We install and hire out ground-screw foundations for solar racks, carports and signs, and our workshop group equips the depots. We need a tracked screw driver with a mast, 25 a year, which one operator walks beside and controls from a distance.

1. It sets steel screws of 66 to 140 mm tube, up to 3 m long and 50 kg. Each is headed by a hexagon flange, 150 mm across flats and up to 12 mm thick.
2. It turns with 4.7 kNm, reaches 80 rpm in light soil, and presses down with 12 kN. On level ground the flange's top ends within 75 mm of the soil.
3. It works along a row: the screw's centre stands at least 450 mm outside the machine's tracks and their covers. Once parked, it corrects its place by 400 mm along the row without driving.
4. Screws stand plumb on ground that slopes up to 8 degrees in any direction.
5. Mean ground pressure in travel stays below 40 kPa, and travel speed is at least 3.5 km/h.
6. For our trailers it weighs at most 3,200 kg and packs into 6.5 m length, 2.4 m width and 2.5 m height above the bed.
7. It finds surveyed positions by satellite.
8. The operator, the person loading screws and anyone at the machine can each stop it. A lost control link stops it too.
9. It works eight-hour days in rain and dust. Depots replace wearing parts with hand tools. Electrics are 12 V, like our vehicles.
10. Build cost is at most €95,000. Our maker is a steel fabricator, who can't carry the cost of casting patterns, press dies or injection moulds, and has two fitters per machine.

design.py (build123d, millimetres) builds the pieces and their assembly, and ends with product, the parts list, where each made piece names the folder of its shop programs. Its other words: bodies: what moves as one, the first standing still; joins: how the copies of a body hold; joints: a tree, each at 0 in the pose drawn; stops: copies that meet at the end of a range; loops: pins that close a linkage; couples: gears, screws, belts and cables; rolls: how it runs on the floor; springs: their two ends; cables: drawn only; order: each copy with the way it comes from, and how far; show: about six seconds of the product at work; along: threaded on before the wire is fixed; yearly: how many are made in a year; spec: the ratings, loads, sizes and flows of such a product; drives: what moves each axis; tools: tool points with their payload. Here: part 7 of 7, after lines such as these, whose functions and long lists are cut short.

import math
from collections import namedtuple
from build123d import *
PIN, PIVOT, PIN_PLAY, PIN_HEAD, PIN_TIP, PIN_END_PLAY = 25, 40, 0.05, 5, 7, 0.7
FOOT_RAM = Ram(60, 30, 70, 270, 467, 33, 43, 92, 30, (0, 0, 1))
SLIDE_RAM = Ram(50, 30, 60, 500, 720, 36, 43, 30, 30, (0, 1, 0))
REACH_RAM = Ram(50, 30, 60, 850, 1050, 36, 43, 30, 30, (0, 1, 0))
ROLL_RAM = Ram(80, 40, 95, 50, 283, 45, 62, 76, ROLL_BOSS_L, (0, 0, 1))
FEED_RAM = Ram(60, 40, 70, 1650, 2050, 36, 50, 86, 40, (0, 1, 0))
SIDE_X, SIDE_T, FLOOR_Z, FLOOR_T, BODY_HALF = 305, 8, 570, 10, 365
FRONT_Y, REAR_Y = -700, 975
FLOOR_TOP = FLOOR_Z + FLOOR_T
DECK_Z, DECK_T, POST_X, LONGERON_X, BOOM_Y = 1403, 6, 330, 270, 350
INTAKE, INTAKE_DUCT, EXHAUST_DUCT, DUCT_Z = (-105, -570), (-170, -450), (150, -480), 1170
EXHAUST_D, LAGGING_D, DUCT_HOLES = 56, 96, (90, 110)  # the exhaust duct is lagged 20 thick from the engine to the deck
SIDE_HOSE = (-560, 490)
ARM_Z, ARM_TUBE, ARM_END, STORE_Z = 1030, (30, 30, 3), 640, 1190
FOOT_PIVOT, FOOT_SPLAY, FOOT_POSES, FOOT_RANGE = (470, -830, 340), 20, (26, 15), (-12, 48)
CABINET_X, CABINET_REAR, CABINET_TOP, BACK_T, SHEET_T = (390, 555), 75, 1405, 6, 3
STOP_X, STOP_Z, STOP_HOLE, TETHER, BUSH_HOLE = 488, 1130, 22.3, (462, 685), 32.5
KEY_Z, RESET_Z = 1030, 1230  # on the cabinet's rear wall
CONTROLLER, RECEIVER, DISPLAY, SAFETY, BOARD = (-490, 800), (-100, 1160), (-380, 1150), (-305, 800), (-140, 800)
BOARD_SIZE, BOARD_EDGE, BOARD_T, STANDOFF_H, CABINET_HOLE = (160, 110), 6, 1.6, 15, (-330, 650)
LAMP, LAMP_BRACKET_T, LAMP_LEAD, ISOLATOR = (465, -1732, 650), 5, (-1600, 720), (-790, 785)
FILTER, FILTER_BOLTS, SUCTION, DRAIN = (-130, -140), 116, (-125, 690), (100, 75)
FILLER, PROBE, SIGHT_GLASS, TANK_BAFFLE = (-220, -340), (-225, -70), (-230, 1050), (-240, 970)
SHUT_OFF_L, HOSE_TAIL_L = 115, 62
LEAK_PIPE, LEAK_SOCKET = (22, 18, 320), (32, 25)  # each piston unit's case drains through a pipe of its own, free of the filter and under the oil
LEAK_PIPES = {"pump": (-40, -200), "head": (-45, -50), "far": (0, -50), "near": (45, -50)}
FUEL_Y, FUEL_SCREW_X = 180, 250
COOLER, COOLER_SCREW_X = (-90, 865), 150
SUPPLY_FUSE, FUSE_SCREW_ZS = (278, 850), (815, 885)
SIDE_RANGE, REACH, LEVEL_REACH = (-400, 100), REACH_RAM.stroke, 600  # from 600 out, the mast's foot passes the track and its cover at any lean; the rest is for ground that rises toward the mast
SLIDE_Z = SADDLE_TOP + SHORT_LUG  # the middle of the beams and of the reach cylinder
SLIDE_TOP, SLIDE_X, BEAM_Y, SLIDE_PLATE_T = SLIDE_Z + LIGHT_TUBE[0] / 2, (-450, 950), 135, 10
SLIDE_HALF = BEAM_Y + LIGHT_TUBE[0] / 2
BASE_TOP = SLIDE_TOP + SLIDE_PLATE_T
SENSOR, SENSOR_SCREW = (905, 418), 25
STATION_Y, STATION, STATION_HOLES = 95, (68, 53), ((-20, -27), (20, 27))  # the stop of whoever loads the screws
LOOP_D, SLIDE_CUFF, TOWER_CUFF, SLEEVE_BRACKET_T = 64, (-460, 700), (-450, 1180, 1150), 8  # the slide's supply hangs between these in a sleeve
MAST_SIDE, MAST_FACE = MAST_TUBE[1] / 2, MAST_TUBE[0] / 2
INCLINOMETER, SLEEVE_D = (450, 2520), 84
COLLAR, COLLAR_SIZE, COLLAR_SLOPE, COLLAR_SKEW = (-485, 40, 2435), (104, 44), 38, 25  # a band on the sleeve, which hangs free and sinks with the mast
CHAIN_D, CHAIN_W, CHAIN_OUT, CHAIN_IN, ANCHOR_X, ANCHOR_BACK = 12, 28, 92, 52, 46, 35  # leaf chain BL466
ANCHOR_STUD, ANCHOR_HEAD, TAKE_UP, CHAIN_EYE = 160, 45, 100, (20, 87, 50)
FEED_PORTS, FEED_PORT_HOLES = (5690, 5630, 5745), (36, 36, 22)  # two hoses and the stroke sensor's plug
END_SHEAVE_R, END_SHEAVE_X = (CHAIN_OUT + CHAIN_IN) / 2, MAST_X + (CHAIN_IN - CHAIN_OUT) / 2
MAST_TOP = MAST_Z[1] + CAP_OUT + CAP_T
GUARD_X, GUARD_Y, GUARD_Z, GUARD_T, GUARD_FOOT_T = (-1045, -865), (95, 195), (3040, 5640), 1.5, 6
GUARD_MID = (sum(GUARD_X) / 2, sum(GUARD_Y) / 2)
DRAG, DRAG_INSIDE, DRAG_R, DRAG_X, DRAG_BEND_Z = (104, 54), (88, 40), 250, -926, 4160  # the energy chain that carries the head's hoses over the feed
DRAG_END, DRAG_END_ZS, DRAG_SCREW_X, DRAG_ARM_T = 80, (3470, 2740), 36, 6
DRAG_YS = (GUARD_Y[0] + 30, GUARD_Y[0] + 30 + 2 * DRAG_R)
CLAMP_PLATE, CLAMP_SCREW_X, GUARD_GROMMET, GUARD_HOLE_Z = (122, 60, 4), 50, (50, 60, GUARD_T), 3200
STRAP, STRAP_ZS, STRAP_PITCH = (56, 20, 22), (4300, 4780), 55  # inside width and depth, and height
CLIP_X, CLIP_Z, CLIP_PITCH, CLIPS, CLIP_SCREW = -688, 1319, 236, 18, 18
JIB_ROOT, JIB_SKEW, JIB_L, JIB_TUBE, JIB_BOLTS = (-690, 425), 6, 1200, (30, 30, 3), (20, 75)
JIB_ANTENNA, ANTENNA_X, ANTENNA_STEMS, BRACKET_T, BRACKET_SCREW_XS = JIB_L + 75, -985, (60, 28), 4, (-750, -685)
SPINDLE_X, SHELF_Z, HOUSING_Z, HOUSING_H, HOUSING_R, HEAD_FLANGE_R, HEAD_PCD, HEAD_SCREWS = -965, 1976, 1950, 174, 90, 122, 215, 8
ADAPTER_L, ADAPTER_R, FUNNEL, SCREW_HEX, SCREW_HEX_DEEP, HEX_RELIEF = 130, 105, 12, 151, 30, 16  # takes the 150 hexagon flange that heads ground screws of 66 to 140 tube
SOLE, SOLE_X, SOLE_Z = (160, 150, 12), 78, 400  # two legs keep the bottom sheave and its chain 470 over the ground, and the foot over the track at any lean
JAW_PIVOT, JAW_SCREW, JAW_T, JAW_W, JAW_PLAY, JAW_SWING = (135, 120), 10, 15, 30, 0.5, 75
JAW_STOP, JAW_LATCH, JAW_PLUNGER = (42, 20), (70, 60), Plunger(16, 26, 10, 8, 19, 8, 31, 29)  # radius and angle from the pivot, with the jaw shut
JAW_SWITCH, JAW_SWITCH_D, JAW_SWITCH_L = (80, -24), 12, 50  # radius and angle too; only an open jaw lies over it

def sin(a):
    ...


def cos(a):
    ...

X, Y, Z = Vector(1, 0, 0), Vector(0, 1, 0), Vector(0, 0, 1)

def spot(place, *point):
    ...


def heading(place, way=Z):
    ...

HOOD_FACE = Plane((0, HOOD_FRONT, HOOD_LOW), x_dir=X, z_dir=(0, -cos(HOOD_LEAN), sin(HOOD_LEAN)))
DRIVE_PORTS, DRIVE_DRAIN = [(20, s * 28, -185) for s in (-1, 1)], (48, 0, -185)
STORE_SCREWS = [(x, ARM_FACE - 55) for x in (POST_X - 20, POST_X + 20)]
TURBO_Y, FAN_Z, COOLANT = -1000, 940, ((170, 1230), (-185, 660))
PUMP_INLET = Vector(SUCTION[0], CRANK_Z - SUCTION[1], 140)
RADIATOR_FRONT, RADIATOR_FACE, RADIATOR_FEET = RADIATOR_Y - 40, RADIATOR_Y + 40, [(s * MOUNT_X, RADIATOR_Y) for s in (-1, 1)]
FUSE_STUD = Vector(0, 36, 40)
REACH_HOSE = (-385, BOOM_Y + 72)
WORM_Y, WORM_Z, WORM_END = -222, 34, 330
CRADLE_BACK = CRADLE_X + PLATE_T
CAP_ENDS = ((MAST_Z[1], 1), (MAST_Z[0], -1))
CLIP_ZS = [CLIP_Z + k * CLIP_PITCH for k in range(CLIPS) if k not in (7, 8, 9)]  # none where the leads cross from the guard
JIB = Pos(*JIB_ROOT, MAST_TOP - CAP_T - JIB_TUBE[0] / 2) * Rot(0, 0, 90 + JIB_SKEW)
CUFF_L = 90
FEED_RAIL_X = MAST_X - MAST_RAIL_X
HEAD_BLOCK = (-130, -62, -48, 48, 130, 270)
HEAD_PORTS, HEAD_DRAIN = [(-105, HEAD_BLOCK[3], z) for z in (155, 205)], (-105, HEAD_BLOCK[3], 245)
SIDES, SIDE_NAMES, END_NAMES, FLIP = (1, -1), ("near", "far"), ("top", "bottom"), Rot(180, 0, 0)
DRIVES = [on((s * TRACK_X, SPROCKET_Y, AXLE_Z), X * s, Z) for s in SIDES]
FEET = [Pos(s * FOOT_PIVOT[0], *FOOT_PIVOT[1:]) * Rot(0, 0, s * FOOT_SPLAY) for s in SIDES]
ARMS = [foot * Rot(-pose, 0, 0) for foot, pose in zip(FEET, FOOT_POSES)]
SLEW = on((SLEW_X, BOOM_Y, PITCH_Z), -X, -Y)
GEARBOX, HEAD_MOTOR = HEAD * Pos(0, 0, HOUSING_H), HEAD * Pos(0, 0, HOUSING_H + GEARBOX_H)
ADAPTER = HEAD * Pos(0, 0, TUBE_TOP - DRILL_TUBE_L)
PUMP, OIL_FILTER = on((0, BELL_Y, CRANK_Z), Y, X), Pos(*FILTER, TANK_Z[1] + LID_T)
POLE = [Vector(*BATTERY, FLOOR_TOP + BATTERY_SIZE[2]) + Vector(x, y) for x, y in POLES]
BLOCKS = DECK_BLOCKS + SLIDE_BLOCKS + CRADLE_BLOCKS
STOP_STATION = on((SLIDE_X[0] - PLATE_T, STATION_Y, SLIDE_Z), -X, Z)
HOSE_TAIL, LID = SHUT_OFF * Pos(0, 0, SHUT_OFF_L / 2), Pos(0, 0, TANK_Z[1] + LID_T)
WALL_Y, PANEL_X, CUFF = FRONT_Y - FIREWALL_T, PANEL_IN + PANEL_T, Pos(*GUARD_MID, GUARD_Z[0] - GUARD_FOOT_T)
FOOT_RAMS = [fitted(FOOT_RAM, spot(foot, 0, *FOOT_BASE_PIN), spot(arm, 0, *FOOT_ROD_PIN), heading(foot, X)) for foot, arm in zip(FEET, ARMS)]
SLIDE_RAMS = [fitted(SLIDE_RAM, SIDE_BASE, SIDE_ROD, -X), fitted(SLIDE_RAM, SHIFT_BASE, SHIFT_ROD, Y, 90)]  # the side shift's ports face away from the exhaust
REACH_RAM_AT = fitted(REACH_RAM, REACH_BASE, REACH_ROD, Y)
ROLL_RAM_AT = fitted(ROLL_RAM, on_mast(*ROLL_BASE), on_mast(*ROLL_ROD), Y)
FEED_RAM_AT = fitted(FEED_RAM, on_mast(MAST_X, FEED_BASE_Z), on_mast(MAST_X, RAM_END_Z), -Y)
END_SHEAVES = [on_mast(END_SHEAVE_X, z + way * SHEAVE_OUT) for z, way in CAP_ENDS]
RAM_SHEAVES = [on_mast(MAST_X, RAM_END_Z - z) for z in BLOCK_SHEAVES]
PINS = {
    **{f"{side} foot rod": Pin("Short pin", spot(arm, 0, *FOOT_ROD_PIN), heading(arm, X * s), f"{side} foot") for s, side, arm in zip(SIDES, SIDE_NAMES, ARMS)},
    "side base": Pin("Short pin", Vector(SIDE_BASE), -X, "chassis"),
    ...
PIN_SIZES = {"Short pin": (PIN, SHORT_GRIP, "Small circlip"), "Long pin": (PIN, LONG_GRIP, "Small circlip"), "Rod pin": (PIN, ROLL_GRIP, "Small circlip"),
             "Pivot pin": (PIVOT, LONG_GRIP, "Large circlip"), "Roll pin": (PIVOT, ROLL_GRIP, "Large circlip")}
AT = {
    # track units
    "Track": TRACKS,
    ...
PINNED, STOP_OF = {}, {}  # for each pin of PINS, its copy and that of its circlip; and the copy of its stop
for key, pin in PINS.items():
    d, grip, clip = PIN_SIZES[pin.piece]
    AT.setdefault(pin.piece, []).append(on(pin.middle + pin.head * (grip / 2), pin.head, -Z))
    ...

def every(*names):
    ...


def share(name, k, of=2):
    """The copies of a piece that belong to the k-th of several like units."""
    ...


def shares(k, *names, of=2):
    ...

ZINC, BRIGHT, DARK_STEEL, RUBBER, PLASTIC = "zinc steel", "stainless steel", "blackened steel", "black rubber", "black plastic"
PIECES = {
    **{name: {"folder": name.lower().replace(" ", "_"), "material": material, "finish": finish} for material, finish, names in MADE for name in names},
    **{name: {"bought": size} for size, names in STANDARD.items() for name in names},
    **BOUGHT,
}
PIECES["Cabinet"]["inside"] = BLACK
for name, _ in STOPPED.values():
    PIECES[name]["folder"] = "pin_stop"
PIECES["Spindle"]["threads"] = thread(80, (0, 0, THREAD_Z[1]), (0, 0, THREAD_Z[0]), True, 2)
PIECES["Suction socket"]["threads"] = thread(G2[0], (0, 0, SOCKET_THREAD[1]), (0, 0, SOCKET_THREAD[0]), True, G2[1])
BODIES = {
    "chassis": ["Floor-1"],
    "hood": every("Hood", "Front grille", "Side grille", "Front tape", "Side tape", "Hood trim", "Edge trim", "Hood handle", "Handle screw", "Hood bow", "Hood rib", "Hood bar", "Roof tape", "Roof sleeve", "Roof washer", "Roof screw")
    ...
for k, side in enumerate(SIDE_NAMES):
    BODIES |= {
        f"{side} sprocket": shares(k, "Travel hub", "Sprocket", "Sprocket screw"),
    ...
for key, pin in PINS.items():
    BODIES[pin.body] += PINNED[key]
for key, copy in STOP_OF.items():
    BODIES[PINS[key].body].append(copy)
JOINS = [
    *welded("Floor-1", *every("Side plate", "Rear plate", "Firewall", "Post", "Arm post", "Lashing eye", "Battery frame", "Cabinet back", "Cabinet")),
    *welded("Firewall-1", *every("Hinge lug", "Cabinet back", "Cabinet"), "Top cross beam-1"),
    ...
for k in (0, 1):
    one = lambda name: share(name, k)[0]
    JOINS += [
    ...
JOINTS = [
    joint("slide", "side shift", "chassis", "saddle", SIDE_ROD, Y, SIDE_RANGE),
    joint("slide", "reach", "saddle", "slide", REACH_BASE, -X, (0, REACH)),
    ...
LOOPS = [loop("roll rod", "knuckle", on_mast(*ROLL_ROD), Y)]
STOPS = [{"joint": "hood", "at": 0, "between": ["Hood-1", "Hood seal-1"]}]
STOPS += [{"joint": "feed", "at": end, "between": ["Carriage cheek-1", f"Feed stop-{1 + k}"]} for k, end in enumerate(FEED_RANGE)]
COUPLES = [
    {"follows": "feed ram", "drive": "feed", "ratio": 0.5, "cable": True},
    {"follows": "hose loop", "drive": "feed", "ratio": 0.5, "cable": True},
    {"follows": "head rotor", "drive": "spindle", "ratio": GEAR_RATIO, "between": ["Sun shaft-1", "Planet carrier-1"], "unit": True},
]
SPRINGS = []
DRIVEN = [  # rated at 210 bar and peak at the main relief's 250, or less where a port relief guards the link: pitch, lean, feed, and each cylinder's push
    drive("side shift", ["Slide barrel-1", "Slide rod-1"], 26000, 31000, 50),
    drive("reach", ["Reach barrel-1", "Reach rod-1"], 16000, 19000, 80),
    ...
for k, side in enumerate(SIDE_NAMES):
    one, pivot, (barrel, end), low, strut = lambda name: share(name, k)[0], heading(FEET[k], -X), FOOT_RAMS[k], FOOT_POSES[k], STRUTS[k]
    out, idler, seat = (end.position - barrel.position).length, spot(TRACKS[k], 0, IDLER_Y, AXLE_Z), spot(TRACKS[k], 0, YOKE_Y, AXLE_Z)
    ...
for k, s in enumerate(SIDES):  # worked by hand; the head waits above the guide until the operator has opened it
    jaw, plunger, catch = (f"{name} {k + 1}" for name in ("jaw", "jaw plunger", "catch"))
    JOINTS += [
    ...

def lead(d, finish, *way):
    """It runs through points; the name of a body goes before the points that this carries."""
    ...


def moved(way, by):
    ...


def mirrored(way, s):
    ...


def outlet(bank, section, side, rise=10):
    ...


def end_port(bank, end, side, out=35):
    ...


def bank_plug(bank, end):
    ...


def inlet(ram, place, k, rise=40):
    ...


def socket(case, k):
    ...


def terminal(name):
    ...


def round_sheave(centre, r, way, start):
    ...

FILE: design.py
def rising(x, y, *heights):
    return [(x, y, z) for z in heights]


CABLES = []  # first two BL466 leaf chains of 67 kN, 12 x 28: one lifts, one pulls down; they are drawn as round cords
for k, ((_, way), sheave, end) in enumerate(zip(CAP_ENDS, RAM_SHEAVES, END_SHEAVES)):
    CABLES += [lead(CHAIN_D, DARK_STEEL, f"{END_NAMES[k]} chain eye", spot(AT["Chain eye"][k], 0, 0, -CHAIN_EYE[2]), "ram", *round_sheave(sheave, CHAIN_IN, -way, -1),
                    "mast", *round_sheave(end, END_SHEAVE_R, way, 1), "carriage", spot(AT["Chain anchor"][k], 0, 0, ANCHOR_HEAD))]

# the slide's supply hangs in a loop of 1.9 m, which opens out with side shift and reach
LOOP = ["chassis", *rising(*TOWER_CUFF[:2], TOWER_CUFF[2] + 15, TOWER_CUFF[2] - CUFF_L - 10), (-450, 1178, 670), "saddle", (-455, 775, 525),
        "slide", (-460, 660, 1340), *rising(*SLIDE_CUFF, SLIDE_TOP - CUFF_L - 10, BASE_TOP + 5)]
TO_LOOP = [(-130, 860, 1240), (-260, 1010, 1300), (-385, 1120, 1260), (-415, 1160, 1225)]
SLEEVE_MOUTH, SLEEVE_KNEE = (105, 590, 1685), [(40, 510, 1880), (21, 494, 1904)]
TO_KNUCKLE = ["slide", *SLEEVE_KNEE, "knuckle", (-130, 345, 2085), (-155, 328, 2120)]  # the hoses of the lean and shift cylinders leave the sleeve here
SLEEVE_WAY = Vector(-cos(COLLAR_SLOPE) * cos(COLLAR_SKEW), -cos(COLLAR_SLOPE) * sin(COLLAR_SKEW), sin(COLLAR_SLOPE))
IN_COLLAR = ["mast", *[Vector(COLLAR) + SLEEVE_WAY * (s * COLLAR_SIZE[1] / 2) for s in SIDES[::-1]]]
TO_GUARD = ["slide", *SLEEVE_KNEE, *IN_COLLAR, *rising(*GUARD_MID, GUARD_Z[0] - CUFF_L - 10, GUARD_Z[0], GUARD_Z[0] + 55)]
BEND = [Vector(DRAG_X, sum(DRAG_YS) / 2 - DRAG_R * cos(a), DRAG_BEND_Z + DRAG_R * sin(a)) for a in range(0, 181, 15)]
TO_HEAD = [*rising(DRAG_X, DRAG_YS[0], DRAG_END_ZS[0] - 60, DRAG_END_ZS[0], DRAG_END_ZS[0] + DRAG_END), "hose loop", BEND[0] - Z * 15, *BEND, BEND[-1] - Z * 15,
           "carriage", *rising(DRAG_X, DRAG_YS[1], DRAG_END_ZS[1] + DRAG_END, DRAG_END_ZS[1])]
OUT_OF_GUARD = [(-925, GUARD_MID[1], GUARD_HOLE_Z - 60), (GUARD_X[1], GUARD_MID[1], GUARD_HOLE_Z)]
UP_THE_GUARD = [(-830, GUARD_MID[1], 3245), (-850, GUARD_MID[1], 3400), *rising(GUARD_X[1] + 10, GUARD_MID[1] + 2, 3620, 3900, STRAP_ZS[0], STRAP_ZS[1], 5250, 5340)]
UNDER_FLOOR = [(25, 420, 690), (70, 410, 555), (110, 235, 500), (105, -195, 510)]
BESIDE_TANKS, PILOT = [(340, -440, 830), (340, 215, 860)], (215, STORE_SCREWS[0][1], STORE_Z - 78)
COOLER_IN, COOLER_OUT = [rising(COOLER[0] + s * 160, COOLER[1], FLOOR_TOP + 458, FLOOR_TOP + 520) for s in SIDES]


def leak_oil(unit, rise=40):
    """From the tank's socket for a unit's case drain."""
    return [spot(LID, *LEAK_PIPES[unit], LEAK_SOCKET[1] + up) for up in (0, rise)]


def to_slide(x, y):
    """From under the deck through the hanging sleeve, this far beside its middle."""
    return moved([*TO_LOOP, *LOOP, (SLIDE_CUFF[0] + 12, SLIDE_CUFF[1] - 5, BASE_TOP + 90)], Vector(x, y, 0))


def to_mast(x, y):
    """From the upper bank through the ribbed sleeve into the guard, this far beside its middle."""
    return moved(TO_GUARD, Vector(x, y, 0))


CABLES += [
    lead(SLEEVE_D, "#2b2b31 plastic", "slide", SLEEVE_MOUTH, *TO_GUARD),  # ribbed sleeve round the mast's hoses
    lead(LOOP_D, "#2b2b31 plastic", *LOOP),  # and round the slide's
    lead(COLLAR_SIZE[0], "#c9ccd2 paint", *IN_COLLAR),  # the collar comes with the sleeve and is drawn with it
    *[lead(DRAG[1] - 4, PLASTIC, body, (DRAG_X + s * DRAG[0] / 4, y, z + DRAG_END), "hose loop", (DRAG_X + s * DRAG[0] / 4, y, DRAG_BEND_Z))
      for body, y, z in zip(("mast", "carriage"), DRAG_YS, DRAG_END_ZS) for s in SIDES],  # the straight runs of the energy chain
    lead(63, RUBBER, "chassis", spot(HOSE_TAIL, 0, 0, HOSE_TAIL_L), spot(PUMP, *PUMP_INLET)),  # suction, bore 50
    lead(30, RUBBER, "chassis", spot(PUMP, 72, 30, 160), (110, -735, 752), (210, -665, 770), (300, -555, 810), *BESIDE_TANKS, (338, 350, 895), (285, 430, 875), (215, 445, 805), *outlet(0, -1, -1, 25)[::-1]),  # pressure, into the lower bank's front end plate
    lead(26, RUBBER, "chassis", *outlet(0, 6, -1, 120), (165, 715, 1020), (50, 765, 1160), *to_slide(0, 15), (-370, 665, 1765), (-245, 615, 1745), *outlet(1, 6, -1, 30)[::-1]),  # carried over from its rear one to the upper bank
    lead(26, RUBBER, "chassis", *outlet(0, 6, 1, 120), (120, 705, 1000), (20, 745, 1140), *to_slide(0, -15), (-350, 625, 1765), (-248, 572, 1745), *outlet(1, 6, 1, 30)[::-1]),  # its return
    lead(30, RUBBER, "chassis", *outlet(0, -1, 1, 150), (125, 480, 1080), (90, 660, 1215), (72, 820, 1190), *COOLER_IN[::-1]),  # return of both banks
    lead(30, RUBBER, "chassis", *COOLER_OUT, (-235, 780, 1200), (-150, 400, 1215), (FILTER[0], 40, 1190), spot(OIL_FILTER, 0, 62, 35)),  # cooler to filter
    lead(12, RUBBER, "chassis", spot(PUMP, 0, 0, 300), (30, -545, 790), (230, -505, 910), (335, -410, 950), (340, -330, 955), (340, 290, 990), (330, 400, 1015), (230, 665, 1110), (140, 790, 1110), (178, 845, 1112), PILOT),  # pilot oil
    lead(12, RUBBER, "chassis", PILOT, (175, 845, 1100), (150, 800, 1000), (158, 810, 720), *end_port(0, 1, 1)[::-1]),  # pilot oil to each bank
    lead(12, RUBBER, "chassis", PILOT, (165, 848, 1120), (20, 820, 1190), *to_slide(-20, 0), (-390, 640, 1690), (-320, 590, 1630), *end_port(1, 1, 1)[::-1]),
    lead(10, RUBBER, "chassis", spot(PUMP, 25, 100, 160), (120, -735, 690), (230, -640, 730), (305, -520, 770), *moved(BESIDE_TANKS, -Z * 35), (330, 300, 760), (225, 308, 690), (190, 335, 655), *end_port(0, -1, -1, 30)[::-1]),  # load sensing
    lead(10, RUBBER, "chassis", *end_port(0, 1, -1), (185, 790, 755), (130, 770, 1050), (20, 790, 1170), *to_slide(20, 0), (-370, 665, 1680), (-315, 612, 1625), *end_port(1, 1, -1)[::-1]),
    lead(16, RUBBER, "chassis", spot(PUMP, -30, -80, 110), (-40, -760, 920), (-60, -600, 935), (-70, -485, 1130), (-55, -390, 1240), (-42, -260, 1270), *leak_oil("pump", 35)[::-1]),  # the pump's case drain
    lead(12, RUBBER, "chassis", *leak_oil("head"), (-50, 20, 1265), (-70, 400, 1255), (-80, 740, 1245), *to_slide(20, -13), (-340, 655, 1780), (-60, 650, 1770), (10, 590, 1775), *to_mast(-8, -25), *moved(TO_HEAD, X * 37.5),
         (-905, 612, 2685), (-1010, 545, 2662), *[spot(HEAD_MOTOR, *HEAD_DRAIN) + Y * out for out in (40, 0)]),  # the head motor's
    *[lead(12, RUBBER, "chassis", *leak_oil(side), (LEAK_PIPES[side][0], 20, 1255), (30 + 8 * s, 290, 1160), (35 + 8 * s, 400, 950), (45 + 8 * s, 440, 690), (80 + 8 * s, 435, 555), *moved(UNDER_FLOOR[2:], Vector(25 * s, 0, 0)),
           *mirrored([(SIDE_X - 80, SIDE_HOSE[0] + 35, SIDE_HOSE[1] + 37), (SIDE_X + 30, SIDE_HOSE[0], SIDE_HOSE[1] + 37), (455, -565, 435), (520, -665, 305), (530, -810, 228)], s),
           *[spot(drive_at, *DRIVE_DRAIN) - X * (s * out) for out in (50, 0)]) for side, s, drive_at in zip(SIDE_NAMES, SIDES, DRIVES)],  # the travel motors'
    *[lead(10, RUBBER, "chassis", *moved([(120, FUEL_Y, FLOOR_TOP + 485), (122, 150, 1130), (110, -60, 1205), (45, -250, 1205), (-5, -440, 1195), (-10, -560, 1020), (10, -700, 930), (50, -900, 990), (60, -1020, 1000)], X * x))
      for x in (-6, 6)],  # fuel and its return
    *[lead(d, finish, "chassis", (x, TURBO_Y, DUCT_Z), (x, FRONT_Y, DUCT_Z), (x, y - 90, DUCT_Z + 90), (x, y, DECK_Z - short)) for d, finish, (x, y), short in
      ((68, RUBBER, INTAKE_DUCT, 15), (EXHAUST_D, BRIGHT, EXHAUST_DUCT, 15), (LAGGING_D, "#d8d6cf silicone", EXHAUST_DUCT, 0))],  # intake, exhaust, and the exhaust's lagging: silica mat for 1000 C in an oil-tight jacket
    lead(34, RUBBER, "chassis", (COOLANT[0][0], RADIATOR_FACE + 20, COOLANT[0][1]), (168, -1600, 1225), (130, -1520, 1180), (70, -1490, 1120)),
    lead(34, RUBBER, "chassis", (COOLANT[1][0], RADIATOR_FACE + 20, COOLANT[1][1]), (-183, -1625, 675), (-160, -1565, 710), (-120, -1530, 740)),
]
for n, side in enumerate(SIDES):  # each drive has two hoses, which end in swept elbows where room is short
    beside = Vector(0, 0, 9 * side)
    for k, s in enumerate(SIDES):
        hole = lambda y: [(s * (SIDE_X - 80), SIDE_HOSE[0] + y + 35, SIDE_HOSE[1] + 16 * side), (s * (SIDE_X + 30), SIDE_HOSE[0] + y, SIDE_HOSE[1] + 16 * side)]
        CABLES += [
            lead(20, RUBBER, "chassis", *outlet(0, 1 + k, side), (80 + 15 * side, 455 + 30 * k, 775), *moved(UNDER_FLOOR, beside), *hole(20), *mirrored([(450, -565 + 12 * side, 400), (505, -660, 265 + 12 * side), (510 + 12 * side, -800, 195)], s),
                 *[spot(DRIVES[k], *DRIVE_PORTS[(n + k) % 2]) - X * (s * out) for out in (50, 0)]),
            lead(16, RUBBER, "chassis", *outlet(0, 3 + k, side), (125 + 15 * side, 520 + 30 * k, 770), *moved(UNDER_FLOOR, -beside), *hole(-20), *mirrored([(480, -640, 500), (580 + 10 * side, -730, 580), (570, -900, 710 + 10 * side)], s),
                 f"{SIDE_NAMES[k]} foot barrel", *inlet(FOOT_RAM, FOOT_RAMS[k][0], n, 10)),
        ]
    to_knuckle = lambda section: ["slide", *outlet(1, section, side, 40), *moved(TO_KNUCKLE, Y * (12 * side))]
    CABLES += [
        lead(14, RUBBER, "chassis", *outlet(0, 5, side, 200), (110, 470, 1180), (-60, 290, 1295), *[(-105, y, 1315) for y in (130, -440)[:2 - n]], *inlet(SLIDE_RAM, SLIDE_RAMS[0][0], n, 25)),
        lead(14, RUBBER, "slide", *outlet(1, 0, side, 30), (-80, 545 + 10 * side, 1760), (-290, 510, 1690), (REACH_HOSE[0] + 10 * side, REACH_HOSE[1] + 10, 1625), (REACH_HOSE[0] + 10 * side, REACH_HOSE[1], SLIDE_TOP),
             *[(x, BOOM_Y + 58, SLIDE_Z + 20) for x in (-280, -250, 10, 220, 470)[:5 * n]], *inlet(REACH_RAM, REACH_RAM_AT[0], n, 10)),
        lead(14, RUBBER, "slide", *outlet(1, 1, side, 45), (-110, 560 + 20 * side, 1770), (-300, 530 + 20 * side, 1700 + 20 * side), *[spot(SLEW, WORM_Y, 60 + 20 * side - WORM_END, WORM_Z - out) for out in (110, 43)]),
        lead(14, RUBBER, *to_knuckle(2), "roll barrel", (-205, 320, 2260 + 8 * side), (-150 - 10 * side, 350, 2360), (-215, 365, 2400 + 10 * side), *[spot(ROLL_RAM_AT[0], ROLL_RAM.neck + 70 - 12 * side, 0, ROLL_RAM.tube / 2 + out) for out in (60, 55)]),
        lead(14, RUBBER, *to_knuckle(3), "cradle", (-330, 420, 2280), (-470, 580, 2400 + 10 * side), *[(-650, 640, 2380), (-690, 625, 2150), (-690, 650, 1880)][:1 + 2 * n], *inlet(SLIDE_RAM, SLIDE_RAMS[1][0], n, 45)),
        lead(16, RUBBER, "slide", *outlet(1, 4, side, 10), (-85, 585 + 20 * side, 1745), (10, 570 + 15 * side, 1775), *to_mast(22, 14 * side), *moved([*OUT_OF_GUARD, *UP_THE_GUARD], Y * (15 * side)), (-815, 185 + 15 * side, FEED_PORTS[n] - 75), (-745, 220, FEED_PORTS[n] - 5), *inlet(FEED_RAM, FEED_RAM_AT[0], n, 35)),
        lead(30, RUBBER, "slide", *outlet(1, 5, side, 10), (-60, 610 + 20 * side, 1770), (10, 590 + 15 * side, 1795), *to_mast(16 * side - 4, 0), *moved(TO_HEAD, X * (16 * side)), (-960 + 30 * side, 610, 2640 - 25 * side), *[spot(HEAD_MOTOR, *HEAD_PORTS[n]) + Y * out for out in (40, 0)]),
    ]

# Supply: battery 12 V 80 Ah and alternator 110 A; its minus goes to the engine and to the board, and every lead from the board has both poles.
# Rail 1, 12 V, 300 A while starting: battery, 300 A pole fuse, isolator, starter and alternator, in 50 mm2.
# Rail 2, 12 V 30 A: from the isolator through the 40 A fuse to the board's J1, in 2 x 6 mm2. Each of the board's six plugs latches, and fits no other socket.
# Rail 3, 12 V 5 A: through the key switch on J2 to J3 (controller, receiver, display and sensors) and to the safety relay. With the key off, nothing draws current.
# Rails 4 and 5, 12 V: two outputs of the controller close the board's relays for J4 (lamps, 7.5 A) and J5 (cooler fan, 15 A, by the oil's temperature).
# Rail 6, 12 V 15 A: from J6 through the safety relay's three contacts, one each for the lower bank, the upper bank and the engine's run signal.
# Stop: two channels run in series through both cabinet buttons, the station beside the spindle, and the receiver's stop relays, which the radio or cable remote
#   drops, and a lost link too. The safety relay closes again only when the reset button is pressed.
# Drivers: each valve section has its own, on CAN. Lower bank: a plugged spare, both tracks, both feet, side shift. Upper bank: reach, pitch, lean, mast shift, feed,
#   spindle. Brakes release by oil. The head motor's solenoid sets 50 cm3 for 80 rpm, on 80 l/min; full torque is at 80 cm3, up to 50 rpm.
# Inputs, on the controller's CAN: engine (which the remote starts), receiver, display and both banks. Each sensor's lead tees off at the nearer bank: seven stroke sensors,
#   reach sensor, inclinometer, both jaw switches, and the head's speed pickup and pressures. The oil probe goes to the controller, and both antennas to the display.
OUT_OF_CABINET = [(490, CABINET_HOLE[0], CABINET_HOLE[1] + 5), (CABINET_X[0] + 10, *CABINET_HOLE), (CABINET_X[0] - 10, *CABINET_HOLE)]
REARWARD, FORWARD = [*OUT_OF_CABINET, (335, -215, 645), (345, 100, 645), (345, 280, 640)], [*OUT_OF_CABINET, (330, -420, 640), (230, -610, 640), (200, -730, 640)]
CONDUIT = [(345, 100, 670), (385, 300, 680), (400, 490, 660), (400, 750, 600), (402, 940, 595), (340, 1020, 575), (150, 1025, 560), (-105, 1025, 660), (-185, 1025, 760), (-270, 1040, 1130), (-335, 1080, 1255)]
PLUS, MINUS, SWITCH, STARTER = POLE[0] + FUSE_STUD, POLE[1] + Z * 16, Vector(BODY_HALF - 12, *ISOLATOR), (-175, -1230, 800)
FUSE_IN, FUSE_OUT = [Vector(SUPPLY_FUSE[0], WALL_Y - 26, SUPPLY_FUSE[1] + z) for z in (15, -15)]
STOP_LOOP, CUT_RAIL = [*socket(SAFETY, 0), (480, -300, 695)], [*socket(SAFETY, -1), (410, -270, 670), (480, -235, 670)]
BUS, LOWER_BUS, UPPER_BUS = [*socket(CONTROLLER, -1), (440, -510, 665), (470, -420, 670)], bank_plug(0, -1), bank_plug(1, -1)
TO_SLEEVE = [*UPPER_BUS, (90, 690, 1640), (110, 620, 1675), SLEEVE_MOUTH]


def upward(x, y):
    """From the cabinet through the conduit and the hanging sleeve."""
    return [*REARWARD[:-2], *CONDUIT, *to_slide(x, y)[3:]]


def rear_wall(z):
    return [(500, -90, z - 50), (STOP_X, -20, z - 5), (STOP_X, CABINET_REAR - SHEET_T - 45, z)]


CABLES += [
    lead(24, PLASTIC, "chassis", *CONDUIT),  # conduit round the slide's leads
    lead(14, "red plastic", "chassis", PLUS, PLUS + Z * 50, (60, 480, 925), (240, 425, 950), (330, 380, 900), (330, 250, 730), (325, -440, 700), (240, -620, 720), (250, -760, 770), SWITCH),
    lead(14, "red plastic", "chassis", SWITCH, (270, -810, 850), (0, -860, 975), (-240, -1050, 920), (-280, -1260, 850), (-235, -1290, 825), Vector(STARTER) - Y * 10, STARTER),
    lead(14, PLASTIC, "chassis", MINUS, MINUS + Z * 50, (-330, 395, 880), (-338, 250, 760), (-332, -480, 660), (-230, -640, 640), (-205, -800, 650), (-215, -880, 685), (-165, -960, 700), (-143, -965, 700)),
    lead(6, "red plastic", "chassis", SWITCH, (310, -800, 820), FUSE_IN - Y * 35, FUSE_IN),
    lead(10, PLASTIC, "chassis", FUSE_OUT, FUSE_OUT - Y * 35, (245, -790, 720), *FORWARD[::-1], (480, -250, 740), *terminal("J1")[::-1]),
    lead(10, PLASTIC, "chassis", MINUS, MINUS + Z * 70, (-100, 440, 940), (200, 420, 965), (340, 400, 800), *REARWARD[::-1], (480, -250, 740), *terminal("J1")[::-1]),
    lead(8, PLASTIC, "chassis", *terminal("J2"), (495, -160, 850), *rear_wall(KEY_Z)),
    lead(8, PLASTIC, "chassis", *terminal("J3"), (470, -230, 700), (445, -380, 665), *socket(CONTROLLER, 1)[::-1]),
    lead(10, PLASTIC, "chassis", *terminal("J6"), (465, -205, 690), (435, -260, 680), *socket(SAFETY, 1)[::-1]),
    lead(8, PLASTIC, "chassis", *socket(CONTROLLER, 0), (455, -450, 670), (480, -420, 800), (440, -385, 990), *socket(DISPLAY, 0)[::-1]),
    lead(8, PLASTIC, "chassis", *socket(DISPLAY, 1), (416, -290, 1000), (416, -170, 1010), *socket(RECEIVER, -1)[::-1]),
    # the stop circuit
    lead(8, PLASTIC, "chassis", *STOP_LOOP, (510, -330, 765), (525, -500, 1000), (STOP_X + 5, -600, STOP_Z - 15), (STOP_X, FRONT_Y + 45, STOP_Z)),
    *[lead(8, PLASTIC, "chassis", *STOP_LOOP, (505, -270, 780), (510, -170, 970), *rear_wall(z)) for z in (STOP_Z, RESET_Z)],
    lead(8, PLASTIC, "chassis", *STOP_LOOP, (490, -235, 770), (470, -140, 950), (420, -102, 1015), *socket(RECEIVER, 0)[::-1]),
    lead(8, PLASTIC, "chassis", *socket(RECEIVER, 1), (440, -70, 990), (500, -150, 800), (500, -400, 630), (470, -580, 665), *[(TETHER[0], FRONT_Y + y, TETHER[1]) for y in (50, 7)]),
    lead(8, PLASTIC, "chassis", *STOP_LOOP[:2], *CUT_RAIL[2:], *upward(-18, -12)[:-1], (-500, 665, 1600), (-548, 615, 1560), (-520, 560, SLIDE_Z + 5), (-485, 470, SLIDE_Z), (-482, 440, SLIDE_Z), (-482, 200, SLIDE_Z), spot(STOP_STATION, 0, STATION[0] / 2, 13)),
    lead(10, PLASTIC, "chassis", *CUT_RAIL, *REARWARD, (335, 560, 635), (305, 690, 635), *bank_plug(0, 1)[::-1]),
    lead(10, PLASTIC, "chassis", *CUT_RAIL, *upward(15, 15), (-370, 725, 1670), (-250, 725, 1615), *bank_plug(1, 1)[::-1]),
    lead(10, PLASTIC, "chassis", *CUT_RAIL, *FORWARD, (230, -1000, 900), (205, -1200, 1000), (150, -1240, 1000)),
    # fan and lamps
    lead(8, PLASTIC, "chassis", *terminal("J5"), (495, -200, 740), *REARWARD, (330, 700, 690), (100, 755, 790), (COOLER[0] + 50, COOLER[1] - 70, FLOOR_TOP + 235)),
    *[lead(8, PLASTIC, "chassis", *terminal("J4"), (495, -230, 740), *FORWARD, *mirrored([(200, -840, 625), (335, -1000, 680), (305, LAMP_LEAD[0] + 175, LAMP_LEAD[1]), *[(BODY_HALF + x, *LAMP_LEAD) for x in (-40, 0, 25)],
                                                                                          (LAMP[0] - 20, LAMP[1] + 90, LAMP_LEAD[1]), (LAMP[0], LAMP[1] + 32, LAMP_LEAD[1])], s)) for s in SIDES],
    # bus and sensors
    lead(8, PLASTIC, "chassis", *BUS, *REARWARD, (335, 385, 635), (300, 420, 635), *LOWER_BUS[::-1]),
    lead(8, PLASTIC, "chassis", *BUS, *FORWARD, (240, -1000, 900), (205, -1240, 1020), (150, -1280, 1020)),
    lead(8, PLASTIC, "chassis", *BUS, *upward(-15, 15), (-350, 740, 1690), (-100, 735, 1630), (35, 715, 1605), *UPPER_BUS[::-1]),
    lead(6, PLASTIC, "chassis", *BUS, *OUT_OF_CABINET, (330, -300, 720), (325, -80, 1130), (200, -30, 1230), (-160, -40, 1260), *[spot(LID, *PROBE, up) for up in (65, 30)]),
    *[lead(6, PLASTIC, "chassis", *LOWER_BUS, (270, 440, 720), (150, 455, 760), *UNDER_FLOOR, *mirrored([(SIDE_X - 80, SIDE_HOSE[0] + 20, SIDE_HOSE[1]), (SIDE_X + 30, *SIDE_HOSE), (480, -620, 500), (580, -730, 540), (570, -860, 640)], s),
           f"{SIDE_NAMES[k]} foot barrel", *inlet(FOOT_RAM, FOOT_RAMS[k][0], 2, 10)) for k, s in enumerate(SIDES)],
    lead(6, PLASTIC, "chassis", *LOWER_BUS, (280, 430, 760), (150, 450, 1150), (-50, 280, 1285), (-90, 120, 1300), (-90, -400, 1310), *inlet(SLIDE_RAM, SLIDE_RAMS[0][0], 2, 25)),
    lead(6, PLASTIC, "slide", *UPPER_BUS, (30, 690, 1680), (-100, 600, 1790), (-290, 505, 1700), (REACH_HOSE[0], REACH_HOSE[1] + 5, 1600), (REACH_HOSE[0], REACH_HOSE[1] - 10, SLIDE_TOP), (-340, BOOM_Y + 80, SLIDE_Z + 15), *inlet(REACH_RAM, REACH_RAM_AT[0], 2, 18)),
    lead(6, PLASTIC, "slide", *UPPER_BUS, (130, 690, 1590), (320, 500, 1560), (520, 440, BASE_TOP + 12), (950, SENSOR[1] + 25, BASE_TOP + 12), (1040, SENSOR[1] + 15, 1560), (1035, SENSOR[1], 1510), (SENSOR[0] + 109, SENSOR[1], SLIDE_TOP - 34)),
    lead(6, PLASTIC, "slide", *TO_SLEEVE, *TO_KNUCKLE, "roll barrel", (-225, 370, 2270), (-180, 370, 2370), (-240, 368, 2420), *[spot(ROLL_RAM_AT[0], ROLL_RAM.neck + 70, 18, ROLL_RAM.tube / 2 + out) for out in (85, 55)]),

    lead(6, PLASTIC, "slide", *TO_SLEEVE, *TO_KNUCKLE, "cradle", (-330, 420, 2280), (-470, 580, 2380), (-650, 635, 2335), *inlet(SLIDE_RAM, SLIDE_RAMS[1][0], 2, 35)),
    lead(6, PLASTIC, "slide", *TO_SLEEVE, *TO_KNUCKLE, "cradle", (-330, 420, 2280), (-460, 535, 2450), *[(CRADLE_BACK + 18, INCLINOMETER[0] + y, INCLINOMETER[1]) for y in (70, 39)]),
    lead(6, PLASTIC, "slide", *TO_SLEEVE, *to_mast(30, 0), *OUT_OF_GUARD, *UP_THE_GUARD, (-815, 190, 5650), (-740, 235, FEED_PORTS[2] - 5), *inlet(FEED_RAM, FEED_RAM_AT[0], 2, 35)),
    *[lead(6, PLASTIC, "slide", *TO_SLEEVE, *to_mast(5, 22 * s), *moved([*OUT_OF_GUARD, (-800, 160, 3120), (-722, 205, 3005), (-705, 255, 2845)], Z * (3 * s - 12)),
           *rising(CLIP_X + 3.5 * s, BOOM_Y - MAST_SIDE - 3.5, 2750, *CLIP_ZS[6::-1], 1305), *moved([(-684, 283, 1180), (-680, 190, 860), (-700, 215, 790)], X * (3.5 * s)),
           *[spot(switch, 0, 0, -JAW_SWITCH_L - out) for out in (25, 0)]) for s, switch in zip(SIDES, JAW_SWITCHES)],  # down the mast to the jaw switches
    lead(8, PLASTIC, "slide", *TO_SLEEVE, *to_mast(-10, 25), *moved(TO_HEAD, -X * 38), (-975, 600, 2690), (-1000, 500, 2740), (-1030, 390, 2780), (-1110, 340, 2735), (-1138, 335, 2665), spot(HEAD_MOTOR, HEAD_BLOCK[0], 0, 225)),
    lead(8, PLASTIC, "carriage", spot(HEAD_MOTOR, HEAD_BLOCK[0], 0, 170), (-1118, 340, 2555), (-1085, 330, 2470), (-1090, 330, 2407), (-1145, 335, 2323), (-1150, 345, 2205), spot(GEARBOX, -HEAD_FLANGE_R - 22, 0, 50)),
    *[lead(6, PLASTIC, "chassis", *socket(DISPLAY, -1), (470, -430, 980), (490, -370, 740), *upward(3 * s, -22), (-340, 690, 1745), (-60, 660, 1760), SLEEVE_MOUTH, *to_mast(20, 3 * s),
           *moved([*OUT_OF_GUARD, (-800, 160, 3280), (-722, 205, 3395), (-705, 255, 3555)], Z * (12 + 3 * s)), *rising(CLIP_X + 3.5 * s, BOOM_Y - MAST_SIDE - 3.5, 3665, *CLIP_ZS[7:], 5345), (-680, 280, 5480), (-670, 265, 5740), (-645, 262, 5880), *way)
      for s, way in ((-1, [(-680, 262, MAST_TOP), (-800, 290, MAST_TOP + 120), (-880, BOOM_Y, MAST_TOP + 110), (-930, BOOM_Y, MAST_TOP + 45), (ANTENNA_X + 20, BOOM_Y, MAST_TOP + 35)]),
                     (1, [(-620, 330, 5990), (-625, 470, 6030), *[spot(JIB, x, -22, 0) for x in (160, 260, JIB_L - 100, JIB_L)], spot(JIB, JIB_ANTENNA - 20, 0, 0)]))],
]


# ================================================================ order of assembly
def put(what, way=None, travel=300, *then):
    """Copies, or a group, that come in along way; further moves lead on outward."""
    what = [what] if isinstance(what, str) else list(what)
    if then:
        return {"put": what, "path": [list(way * travel), *[list(move) for move in then]]}
    return {"put": what, **({"from": list(way), "travel": travel} if way else {})}


def group(name, *steps):
    return {"group": name, "steps": list(steps)}


def fasten(what, travel=80):
    """Screws or nuts, each along its own axis; those that lie alike go in one step."""
    ways = {}
    for copy in what:
        name, k = copy.rsplit("-", 1)
        ways.setdefault(tuple(round(v, 6) + 0 for v in heading(AT[name][int(k) - 1])), []).append(copy)
    return [put(alike, Vector(way), travel) for way, alike in ways.items()]


def singly(what, travel=80):
    return [step for copy in what for step in fasten([copy], travel)]


def pinned(*keys, then=(), through=0):
    """A pin, which may come through a hole from further out, and its circlip."""
    steps = []
    for key in keys:
        (copy, clip), pin = PINNED[key], PINS[key]
        steps += [put(copy, pin.head, PIN_SIZES[pin.piece][1] + PIN_TIP + 1 + through, *(() if through else then)), put(clip, -pin.head, 10, *then)]
    return steps


def stopped(*keys):
    return [put(STOP_OF[key], PINS[key].head, 30) for key in keys]


def guided(k, shoes_first):
    """The four guide blocks of a carrier, two on each rail."""
    steps = []
    for n in (2 * k, 2 * k + 1):
        way, (blocks, shims, shoes) = heading(BLOCKS[2 * n], Y), [share(name, n, 6) for name in ("Guide block", "Guide shim", "Guide shoe")]
        steps += [put(shoes, way, 60), put(shims, way, 60), put(blocks, way, 80)] if shoes_first else [put(blocks, way, 80), put(shims, -way, 30), put(shoes, -way, 30)]
    return steps + singly(share("Block screw", k, 3))


def track_unit(k):
    side, out, its = SIDE_NAMES[k], X * SIDES[k], lambda name: share(name, k)
    rollers = [step for n in range(4 * k, 4 * k + 4) for step in [put(shares(n, "Roller", "Roller shaft", of=8), -Z, 200)]]
    return [
        group(f"{side} idler set", put(its("Tensioner")), put(its("Recoil spring"), Y, 300), put(its("Yoke"), Y, 60), put(its("Recoil nut"), Y, 40),
              put(shares(k, "Idler carrier", "Idler"), Y, 60), *fasten(its("Yoke screw"), 260)),
        group(f"{side} track unit", put(its("Frame top")), put(its("Inner frame wall"), -Z), put(its("Outer frame wall"), -Z), put(shares(k, "Bulkhead", "Frame nose"), -Z), put(its("Track skid"), Z),
              put(its("Motor plate"), -out, 60), put(its("Motor rib"), -out, 60), put(its("Frame pad"), -out, 60), put(its("Leg dowel"), -out, 60), put(its("Cover spacer"), out, 60), put(f"@{side} idler set", Y, 850), *fasten(its("Tensioner screw"), 50), *rollers,
              *fasten(shares(k, "Outer roller screw", "Inner roller screw")), put(shares(k, "Travel motor", "Travel hub"), out, 320), *fasten(its("Drive screw"), 150),
              put(its("Sprocket"), out, 150), *fasten(its("Sprocket screw"), 150), put(its("Valve cover"), out, 40), *fasten(its("Valve cover screw")), put(its("Track"), out, 450)),
        put(f"@{side} track unit", out, 400), *fasten(its("Leg screw"), 50), put(f"{side.capitalize()} track cover-1", out, 100), *fasten(its("Cover washer")), *fasten(its("Cover screw")),
    ]


def foot(k):
    side, its, axis, boss = SIDE_NAMES[k], lambda name: share(name, k), heading(FEET[k], X), f"Pivot boss-{k + 1}"
    return [
        group(f"{side} foot", put(its("Foot plate")), put(its("Foot arm"), heading(ARMS[k]), 100), put(its("Arm cover"), heading(ARMS[k]), 100), put(boss, axis, 120), *stopped(f"{side} foot rod"),
              put(f"Pivot bush-{2 * k + 1}", axis, 60), put(f"Pivot bush-{2 * k + 2}", -axis, 60)),
        put(f"@{side} foot", heading(FEET[k], -Y), 300), *pinned(f"{side} foot"),
        put(shares(k, "Foot barrel", "Foot rod"), heading(FOOT_RAMS[k][0]), 150), *pinned(f"{side} foot base", f"{side} foot rod"),
    ]


CHASSIS = [
    put("Floor-1"), put(every("Side plate"), -Z, 700), put(every("Cross tube"), -Z), put(every("Tie lug"), -Z), put("Rear plate-1", Y), put("Firewall-1", Z, 1000), put(every("Bearer"), Z, 500), put("Keeper-1", -Y),
    *[put(share(name, k), X * s, 500) for name in ("Leg", "Leg flange", "Foot stub") for k, s in enumerate(SIDES)],
    *[put(share("Foot cheek", k), heading(FEET[k], -Y)) for k in (0, 1)], *stopped(*[f"{side} {pin}" for side in SIDE_NAMES for pin in ("foot", "foot base")]),
    put(every("Post", "Arm post"), Z, 900), put(every("Top cross beam"), Z), put(every("Longeron"), Z), put(share("Short lug", 0, 3), Z), put("Deck-1", Z), put(every("Deck rail"), Z),
    put(every("Hinge lug"), Z), put("Lashing eye-1", X), put("Sleeve bracket-1", Y), put("Battery frame-1", -X, 600), put("Cabinet back-1", X), put("Cabinet-1", X), put(every("Panel boss"), X),
]
POWER = [
    group("return filter", put("Return filter-1"), put("Return pipe-1", -Z, 40)),
    group("oil tank", put("Tank half-1"), put("Tank half-2", -X), put("Tank baffle-1", Z, 600), put("Tank front-1", -Y), put("Tank rear-1", Y), put("Tank lid-1", Z), put(every("Suction socket", "Sight glass"), -Y),
          put(every("Drain"), -Z), put(every("Filler", "Leak pipe"), Z, 350), put(every("Oil probe", "Tank gasket"), Z), put("@return filter", Z, 450), put("Tank cover-1", Z), *fasten(every("Filter screw", "Tank cover screw"))),
    put("@oil tank", Z, 15, -X * 800), *singly(every("Tank screw")), put(every("Shut-off", "Shut-off lever"), -Y, 25, Z * 520, Y * 60, -X * 600), put("Hose tail-1", -Y, 25, X * 100, Z * 520, Y * 60, -X * 700),
    put("Fuel tank-1", -X, 800), *singly(every("Fuel tank screw")),
    put("Valve bank-1", Y, 700), put(share("Bank screw", 0), Z, 140, Y * 700), put("Battery-1", Z, 20, -X * 600), put("Battery clamp-1", Z, 30, -X * 600), *fasten(every("Battery screw"), 220),
    put("Oil cooler-1", Y), *fasten(every("Cooler screw"), 30), put(every("Engine mount"), Z), *fasten(every("Mount nut")),
    group("power unit", put("Engine-1"), put("Pump-1", Y), *fasten(every("Pump screw"))),
    put("@power unit", Z, 80, -Y * 120, Z * 900), *fasten(every("Engine screw"), 40), put("Radiator-1", -Y, 42, Z * 800), *fasten(every("Radiator screw")),
    put(every("Air cleaner", "Silencer"), Z), *singly(every("Deck screw"), 20),
    group("exhaust shield", put("Exhaust shield-1"), put("Shield cheek-1", -X)), put("@exhaust shield", Z), *fasten(every("Shield screw"), 30),
]
ELECTRICS = [
    *fasten(every("Side grommet"), 20), put("Supply fuse-1", -Y, 40), *fasten(every("Fuse screw"), 30), put("Pole fuse-1", Z, 40, -X * 600),
    put("Cabinet grommet-1", X, 30, Z * 100, X * 200), put(every("Stop button")[:1], -Y, 60), put(["Stop button-2", "Key switch-1", "Reset button-1"], Y, 60),
    put("Stop contacts-1", Y, 220, X * 200), put(["Stop contacts-2", *every("Switch contacts")], -Y, 120, X * 200),
    put("Tether socket-1", -Y, 60), put("Panel nut-1", Y, 150, Z * 60, X * 200), put(every("Controller", "Receiver", "Display", "Safety relay"), X), *fasten(every("Case screw"), 250),
    put(every("Standoff"), X, 250), put("Board-1", X), *fasten(every("Board screw"), 250),
    group("front panel", put("Front panel-1"), put(every("Pane", "Window gasket"), -X)), put("@front panel", X), *fasten(every("Panel screw")),
    group("hatch", put("Hatch-1"), put("Hatch gasket-1", -X)), put("@hatch", X), *fasten(every("Hatch screw")),
]
UNDER_DECK = (-Z * 90, -X * 600)
SLIDES = [
    put(["Slide barrel-1", "Slide rod-1"], -Z, 90, Y * 1600), *pinned("side base", then=UNDER_DECK, through=LONGERON_X + 100),
    group("saddle", put("Saddle-1"), put(every("Long lug"), -Z), put([*share("Short lug", 2, 3), "Laser target-1"], Z)), put("@saddle", Z), *guided(0, True), *pinned("side rod", then=UNDER_DECK),
    group("slide", put("Slide front-1"), put(every("Slide beam"), X), put(every("Slide rail"), Z), put(share("Short lug", 1, 3), Z), put(every("Boom base", "Tail plate"), Z), *fasten(every("Base screw")), put("Boom flange-1", Z),
          put("Boom gusset-1", Z), put("Boom-1", X, 800), put(["Reach barrel-1", "Reach rod-1"], -Z), *pinned("reach base", through=SLIDE_HALF), put("Reach sensor-1", -Z), *fasten(every("Sensor screw")),
          put(every("Stop station", "Station head"), -X), *fasten(every("Station screw"))),
    put("@slide", Z), *guided(1, True), *pinned("reach rod"), put("Valve bank-2", Y), *fasten(share("Bank screw", 1), 40), put("Rail guard-1", -Y, 100), *fasten(every("Rail guard screw"), 40),
    put(every("Loop cuff"), -Z, 100), *fasten(every("Loop cuff screw"), 120),
    group("slew drive", put(["Slew housing-1", "Slew ring-1"]), put(every("Slew dowel"), X, 60), put(every("Knuckle dowel"), -X, 60)), put("@slew drive", -X), *fasten(every("Slew screw")),
    group("knuckle", put("Knuckle plate-1"), put(every("Knuckle cheek"), -X), put("Knuckle lid-1", -X), put("Knuckle web-1", -X), *stopped("roll", "roll rod")), put("@knuckle", -X), *fasten(every("Knuckle screw")),
]
MAST = [
    group("cradle", put("Cradle plate-1"), put(every("Cradle rib"), X), put("Roll boss-1", Y), put("Pivot bush-5", Y, 60), put("Pivot bush-6", -Y, 60), put(every("Cradle lug"), -X), put("Cradle ear-1", -Y),
          *stopped("roll base"), *guided(2, False), put("Inclinometer-1", X), *fasten(every("Inclinometer screw")),
          put(["Slide barrel-2", "Slide rod-2"], -X), *pinned("shift base")),
    group("carriage", put("Carriage plate-1"), put(every("Chain tab"), X), put(every("Carriage cheek"), X), put("Shelf plate-1", -X), put("Head shelf-1", -X), put("Shelf apron-1", Y), put("Shelf apron-2", -Y),
          put("Chain arm-1", Y), *[put(shares(k, "Follower stud", "Follower ring", of=len(FOLLOWERS)), -heading(stud), 45, X * 200 * (1 if stud.position.X > FEED_RAIL_X else -1)) for k, stud in enumerate(FOLLOWERS)],
          *fasten(every("Follower nut"), 40), *fasten(every("Guide screw"), 60), *fasten(every("Guide nut"), 40),
          *[step for k, s in enumerate(SIDES) for step in (group(f"anchor {k + 1}", put(f"Chain anchor-{k + 1}"), put(f"Anchor lock nut-{k + 1}", -Z * s, 80)), put(f"@anchor {k + 1}", Z * s, 50, X * 100))],
          *[put(nut, -Z * s, 30, -X * 100) for nut, s in zip(every("Chain anchor nut"), SIDES)], put("Chain bracket-2", -Y, 100), *fasten(every("Arm bracket screw"), 40)),
    group("feed ram", put(["Feed barrel-1", "Feed rod-1"]), put("Sheave plate-1", Y), put("Sheave plate-2", -Y), *fasten(every("Sheave plate screw")),
          *[step for k in (1, 2) for step in (group(f"block sheave {k}", put(f"Block sheave-{k}"), put(f"Sheave bush-{k + 4}", Y, 50)), put(f"@block sheave {k}", X))], *pinned("lift sheave", "crowd sheave"),
          put("Ram shoe-1", Y), put("Ram shoe-2", -Y), *fasten(every("Shoe sleeve")), *fasten(every("Ram shoe screw"))),
    *[group(f"{name} sheave", put(f"End sheave-{k + 1}"), put(f"Sheave bush-{2 * k + 1}", Y, 50), put(f"Sheave bush-{2 * k + 2}", -Y, 50)) for k, name in enumerate(END_NAMES)],
    group("top cap", put("Mast cap-1"), put(share("Cap cheek", 0), X), *stopped("top sheave"), put("@top sheave", -X), *pinned("top sheave")),
    *[group(f"jaw plunger {k + 1}", put(shares(k, "Jaw plunger", "Jaw plunger pin")), put(share("Jaw plunger nut", k), -Z, 40)) for k in (0, 1)],
    group("bottom cap", put("Mast foot-1"), put(every("Mast leg"), -Z), put(every("Mast sole"), -Z), put(share("Cap cheek", 1), Z), put("Cap wall-1", X), put("Sheave shroud-1", -X), *stopped("bottom sheave"),
          put(every("Jaw dowel"), Z, 40), put(every("Jaw switch"), -Z, 60), put("@bottom sheave", Z), *pinned("bottom sheave"), put(every("Guide jaw"), Z, 40), *fasten(every("Jaw screw"), 40), *[put(f"@jaw plunger {k}", Z, 40) for k in (1, 2)]),
    group("upper hoop", put("Hoop-2"), put("Hose deflector-1", -Z)),
    group("guard", put("Guard-1"), put("Guard foot-1", -Z), put(every("Hose strap"), X), put("Guard grommet-1", X, 20), put("Cuff-1", -Z), *fasten(every("Cuff screw"), 120),
          put(["Hose clamp-1", "Chain bracket-1"], Y), put("Clamp plate-1", -Y), *fasten(every("Clamp screw", "Guard bracket screw"), 40)),
    group("top bracket", put("Top bracket-1"), put(every("Bracket cheek"), Z)),
    group("jib", put("Jib-1"), put("Jib plate-1", -Z), put("Jib antenna-1", Z), *fasten(["Antenna screw-2"])),
    group("mast", put("Mast tube-1"), *[put(shares(k, "Mast rail", "Feed rail"), Y * s) for k, s in enumerate(SIDES)], put("Lug pad-1", Y), put(every("Mast lug"), Y),
          put(every("Cable clip"), -Y), *fasten(every("Clip screw"), 30), put("@cradle", Z, 4300),
          *pinned("shift rod"), put("@carriage", Z, 4200), put("@feed ram", Z, 3000), *fasten(every("Chain eye"), 100), put("@top cap", Z), put("@bottom cap", -Z),
          *pinned("top hanger", "top anchor", "bottom hanger", "bottom anchor"), put(every("Feed stop"), -X), *fasten(every("Feed stop screw")),
          put("Hoop-1", X), put("@upper hoop", X, 500), *fasten(every("Hoop screw")),
          put("@guard", Y, 20, -X * 300), *fasten(every("Guard screw"), 120), put("@top bracket", Z), *fasten(every("Top bracket screw"), 150), put("Mast antenna-1", Z), *fasten(["Antenna screw-1"]),
          put("@jib", Y), *fasten(every("Jib screw"))),
    put("@mast", -X, 600), *pinned("roll"), put(["Roll barrel-1", "Roll rod-1"], X), *pinned("roll base", "roll rod"),
    group("housing", put("Bearing housing-1"), put("Bearing cup-1", -Z, 80), put("Bearing cup-2", Z, 80), *fasten(every("Grease nipple"), 30)),
    group("spindle", put("Spindle-1"), put("Seal-1", Z, 250), put("Bearing cone-1", Z, 250), put("@housing", Z, 250), put("Bearing cone-2", Z, 120), put("Lock nut-1", Z, 100),
          put("Spindle tube-1", -Z, 200), *pinned("tube 0", "tube 1")),
    put("@spindle", Z, 830, -X * 400), *singly(every("Housing screw"), 150), put(every("Gearbox", "Planet carrier", "Sun shaft"), Z, 80, -X * 400), *singly(every("Gearbox screw"), 210),
    put("Motor seal-1", Z, 40), put(every("Head motor", "Head motor shaft"), Z, 80, -X * 400), *fasten(every("Head motor screw"), 60),
    group("adapter", put("Screw adapter-1"), put("Magnet-1", -Z, 100), *fasten(every("Magnet screw"), 100), *[put(shares(k, "Catch", "Catch pin"), X * s, 40) for k, s in enumerate(SIDES)]),
    put("@adapter", -Z, 130, -X * 400), *pinned("tube 2", "tube 3"),
    put("Energy chain-1", Y, 600),
]
UNDER_SKIRT = (-Z * 240, Y * 180, -Z * 600)
COVERS = [
    group("skirt", put("Skirt-1"), put("Near skirt side-1", X), put("Far skirt side-1", -X), put("Lamp bracket-1", X), put("Lamp bracket-2", -X), put("Hood seal-1", Z),
          *fasten(every("Lamp grommet"), 20), put("Isolator-1", X), *fasten(["Panel nut-2"]), *[put(shares(k, "Lamp", "Lamp lens"), Z) for k in (0, 1)], *fasten(every("Lamp screw"))),
    put("@skirt", -Y, 1300), *fasten(every("Skirt screw"), 30), put("Air baffle-1", Z, 900), *fasten(every("Baffle screw"), 30),
    group("hood frame", put("Hood bow-1"), put(every("Hood rib"), -Z), put(every("Hood bar"), Z), put(every("Roof tape"), Z)),
    group("hood", put("Hood-1"), put("Edge trim-1", -Y, 120), put("Front tape-1", Y, 1300), put("Front grille-1", Y, 1300), *[put(share(name, k), -X * s, 100, -Z * 900) for name in ("Hood trim", "Side tape", "Side grille") for k, s in enumerate(SIDES)],
          put("@hood frame", -Z, 900), *fasten(every("Roof sleeve")), *fasten(every("Roof washer")), *fasten(every("Roof screw")), *[put(shares(k, "Strut tube", "Strut rod"), -Z, 900) for k in (0, 1)], *fasten(["Shoulder screw-2", "Shoulder screw-5"], 30)),
    put("@hood", HOOD_FACE.y_dir, 30, Z * 900), *fasten([f"Shoulder screw-{k}" for k in (1, 3, 4, 6)], 25),
    put("Lock tongue-1", X, 60, Y * 100, *UNDER_SKIRT), put(every("Hood handle", "Lock barrel"), HOOD_FACE.z_dir),
    put(every("Handle screw"), -HOOD_FACE.z_dir, 130, *UNDER_SKIRT), put("Tongue screw-1", -HOOD_FACE.z_dir, 100, *UNDER_SKIRT),
    put("Tray-1", Y), *fasten(every("Tray screw")),
    group("side arm", put("Arm root-1"), put("Side arm-1", -Y), put("Arm fork-1", X)), put("@side arm", X), *fasten(every("Arm screw"), 40),
    put("Accumulator bracket-1", X), *fasten(every("Accumulator bracket screw"), 40), put("Accumulator-1", -Y, 150, X * 400), *fasten(every("Accumulator screw"), 40),
]
ORDER = [*CHASSIS, *foot(0), *foot(1), *track_unit(0), *track_unit(1), *POWER, *ELECTRICS, *SLIDES, *MAST, *COVERS]


def both(name, value):
    return {f"{name} {k}": value for k in (1, 2)}


product = {
    "name": "Tracked ground-screw driver with mast",
    "yearly": 25,
    "pieces": PIECES,
    "bodies": BODIES,
    "joins": JOINS,
    "joints": JOINTS,
    "stops": STOPS,
    "loops": LOOPS,
    "couples": COUPLES,
    "springs": SPRINGS,
    "cables": CABLES,
    "rolls": {"along": [0, -1, 0], "wheels": [[f"{side} track", f"Sprocket-{k + 1}"] for k, side in enumerate(SIDE_NAMES)], "driven_by": "near track"},
    "drives": DRIVEN,
    "tools": [{"on": "Screw adapter-1", "at": list(spot(ADAPTER, 0, 0, -ADAPTER_L)), "payload_kg": 50}],
    "order": ORDER,
    "show": [
        {"move": {"near track": 270}, "seconds": 0.8},
        {"move": {"near foot": -FOOT_POSES[0], "far foot": -FOOT_POSES[1], "side shift": -200, "reach": LEVEL_REACH, **both("jaw plunger", JAW_PLUNGER.travel)}, "seconds": 1},
        {"move": {"feed": 1400, **both("jaw", JAW_SWING)}, "seconds": 0.8},  # the screw is loaded, and the guide is shut round it
        {"move": {"pitch": 5, "lean": -4, **both("jaw plunger", 0)}, "seconds": 0.6},
        {"move": {"pitch": 0, "lean": 0, "mast shift": -SOLE_Z}, "seconds": 0.6},  # the soles stand on the ground
        {"move": {"feed": 1200, "spindle": 1440}, "seconds": 1.6, "steady": True},  # 50 a turn, the lead of a ground screw
        {"move": both("jaw plunger", JAW_PLUNGER.travel), "seconds": 0.2},
        {"move": {"feed": 0, "spindle": 2160, **both("jaw", 0)}, "seconds": 0.7},  # the guide is opened, and the adapter goes down through it
        {"move": {"feed": -600, "spindle": 2880, **both("jaw plunger", 0)}, "seconds": 0.7},
    ],
    "spec": {
        "grams": 2830000,
        "volts": 12,
        "loads": [{"joint": "spindle", "newton_metres": 4700}, {"on": "Screw adapter-1", "newtons": 12000, "way": [0, 0, 1]}],
    },
}
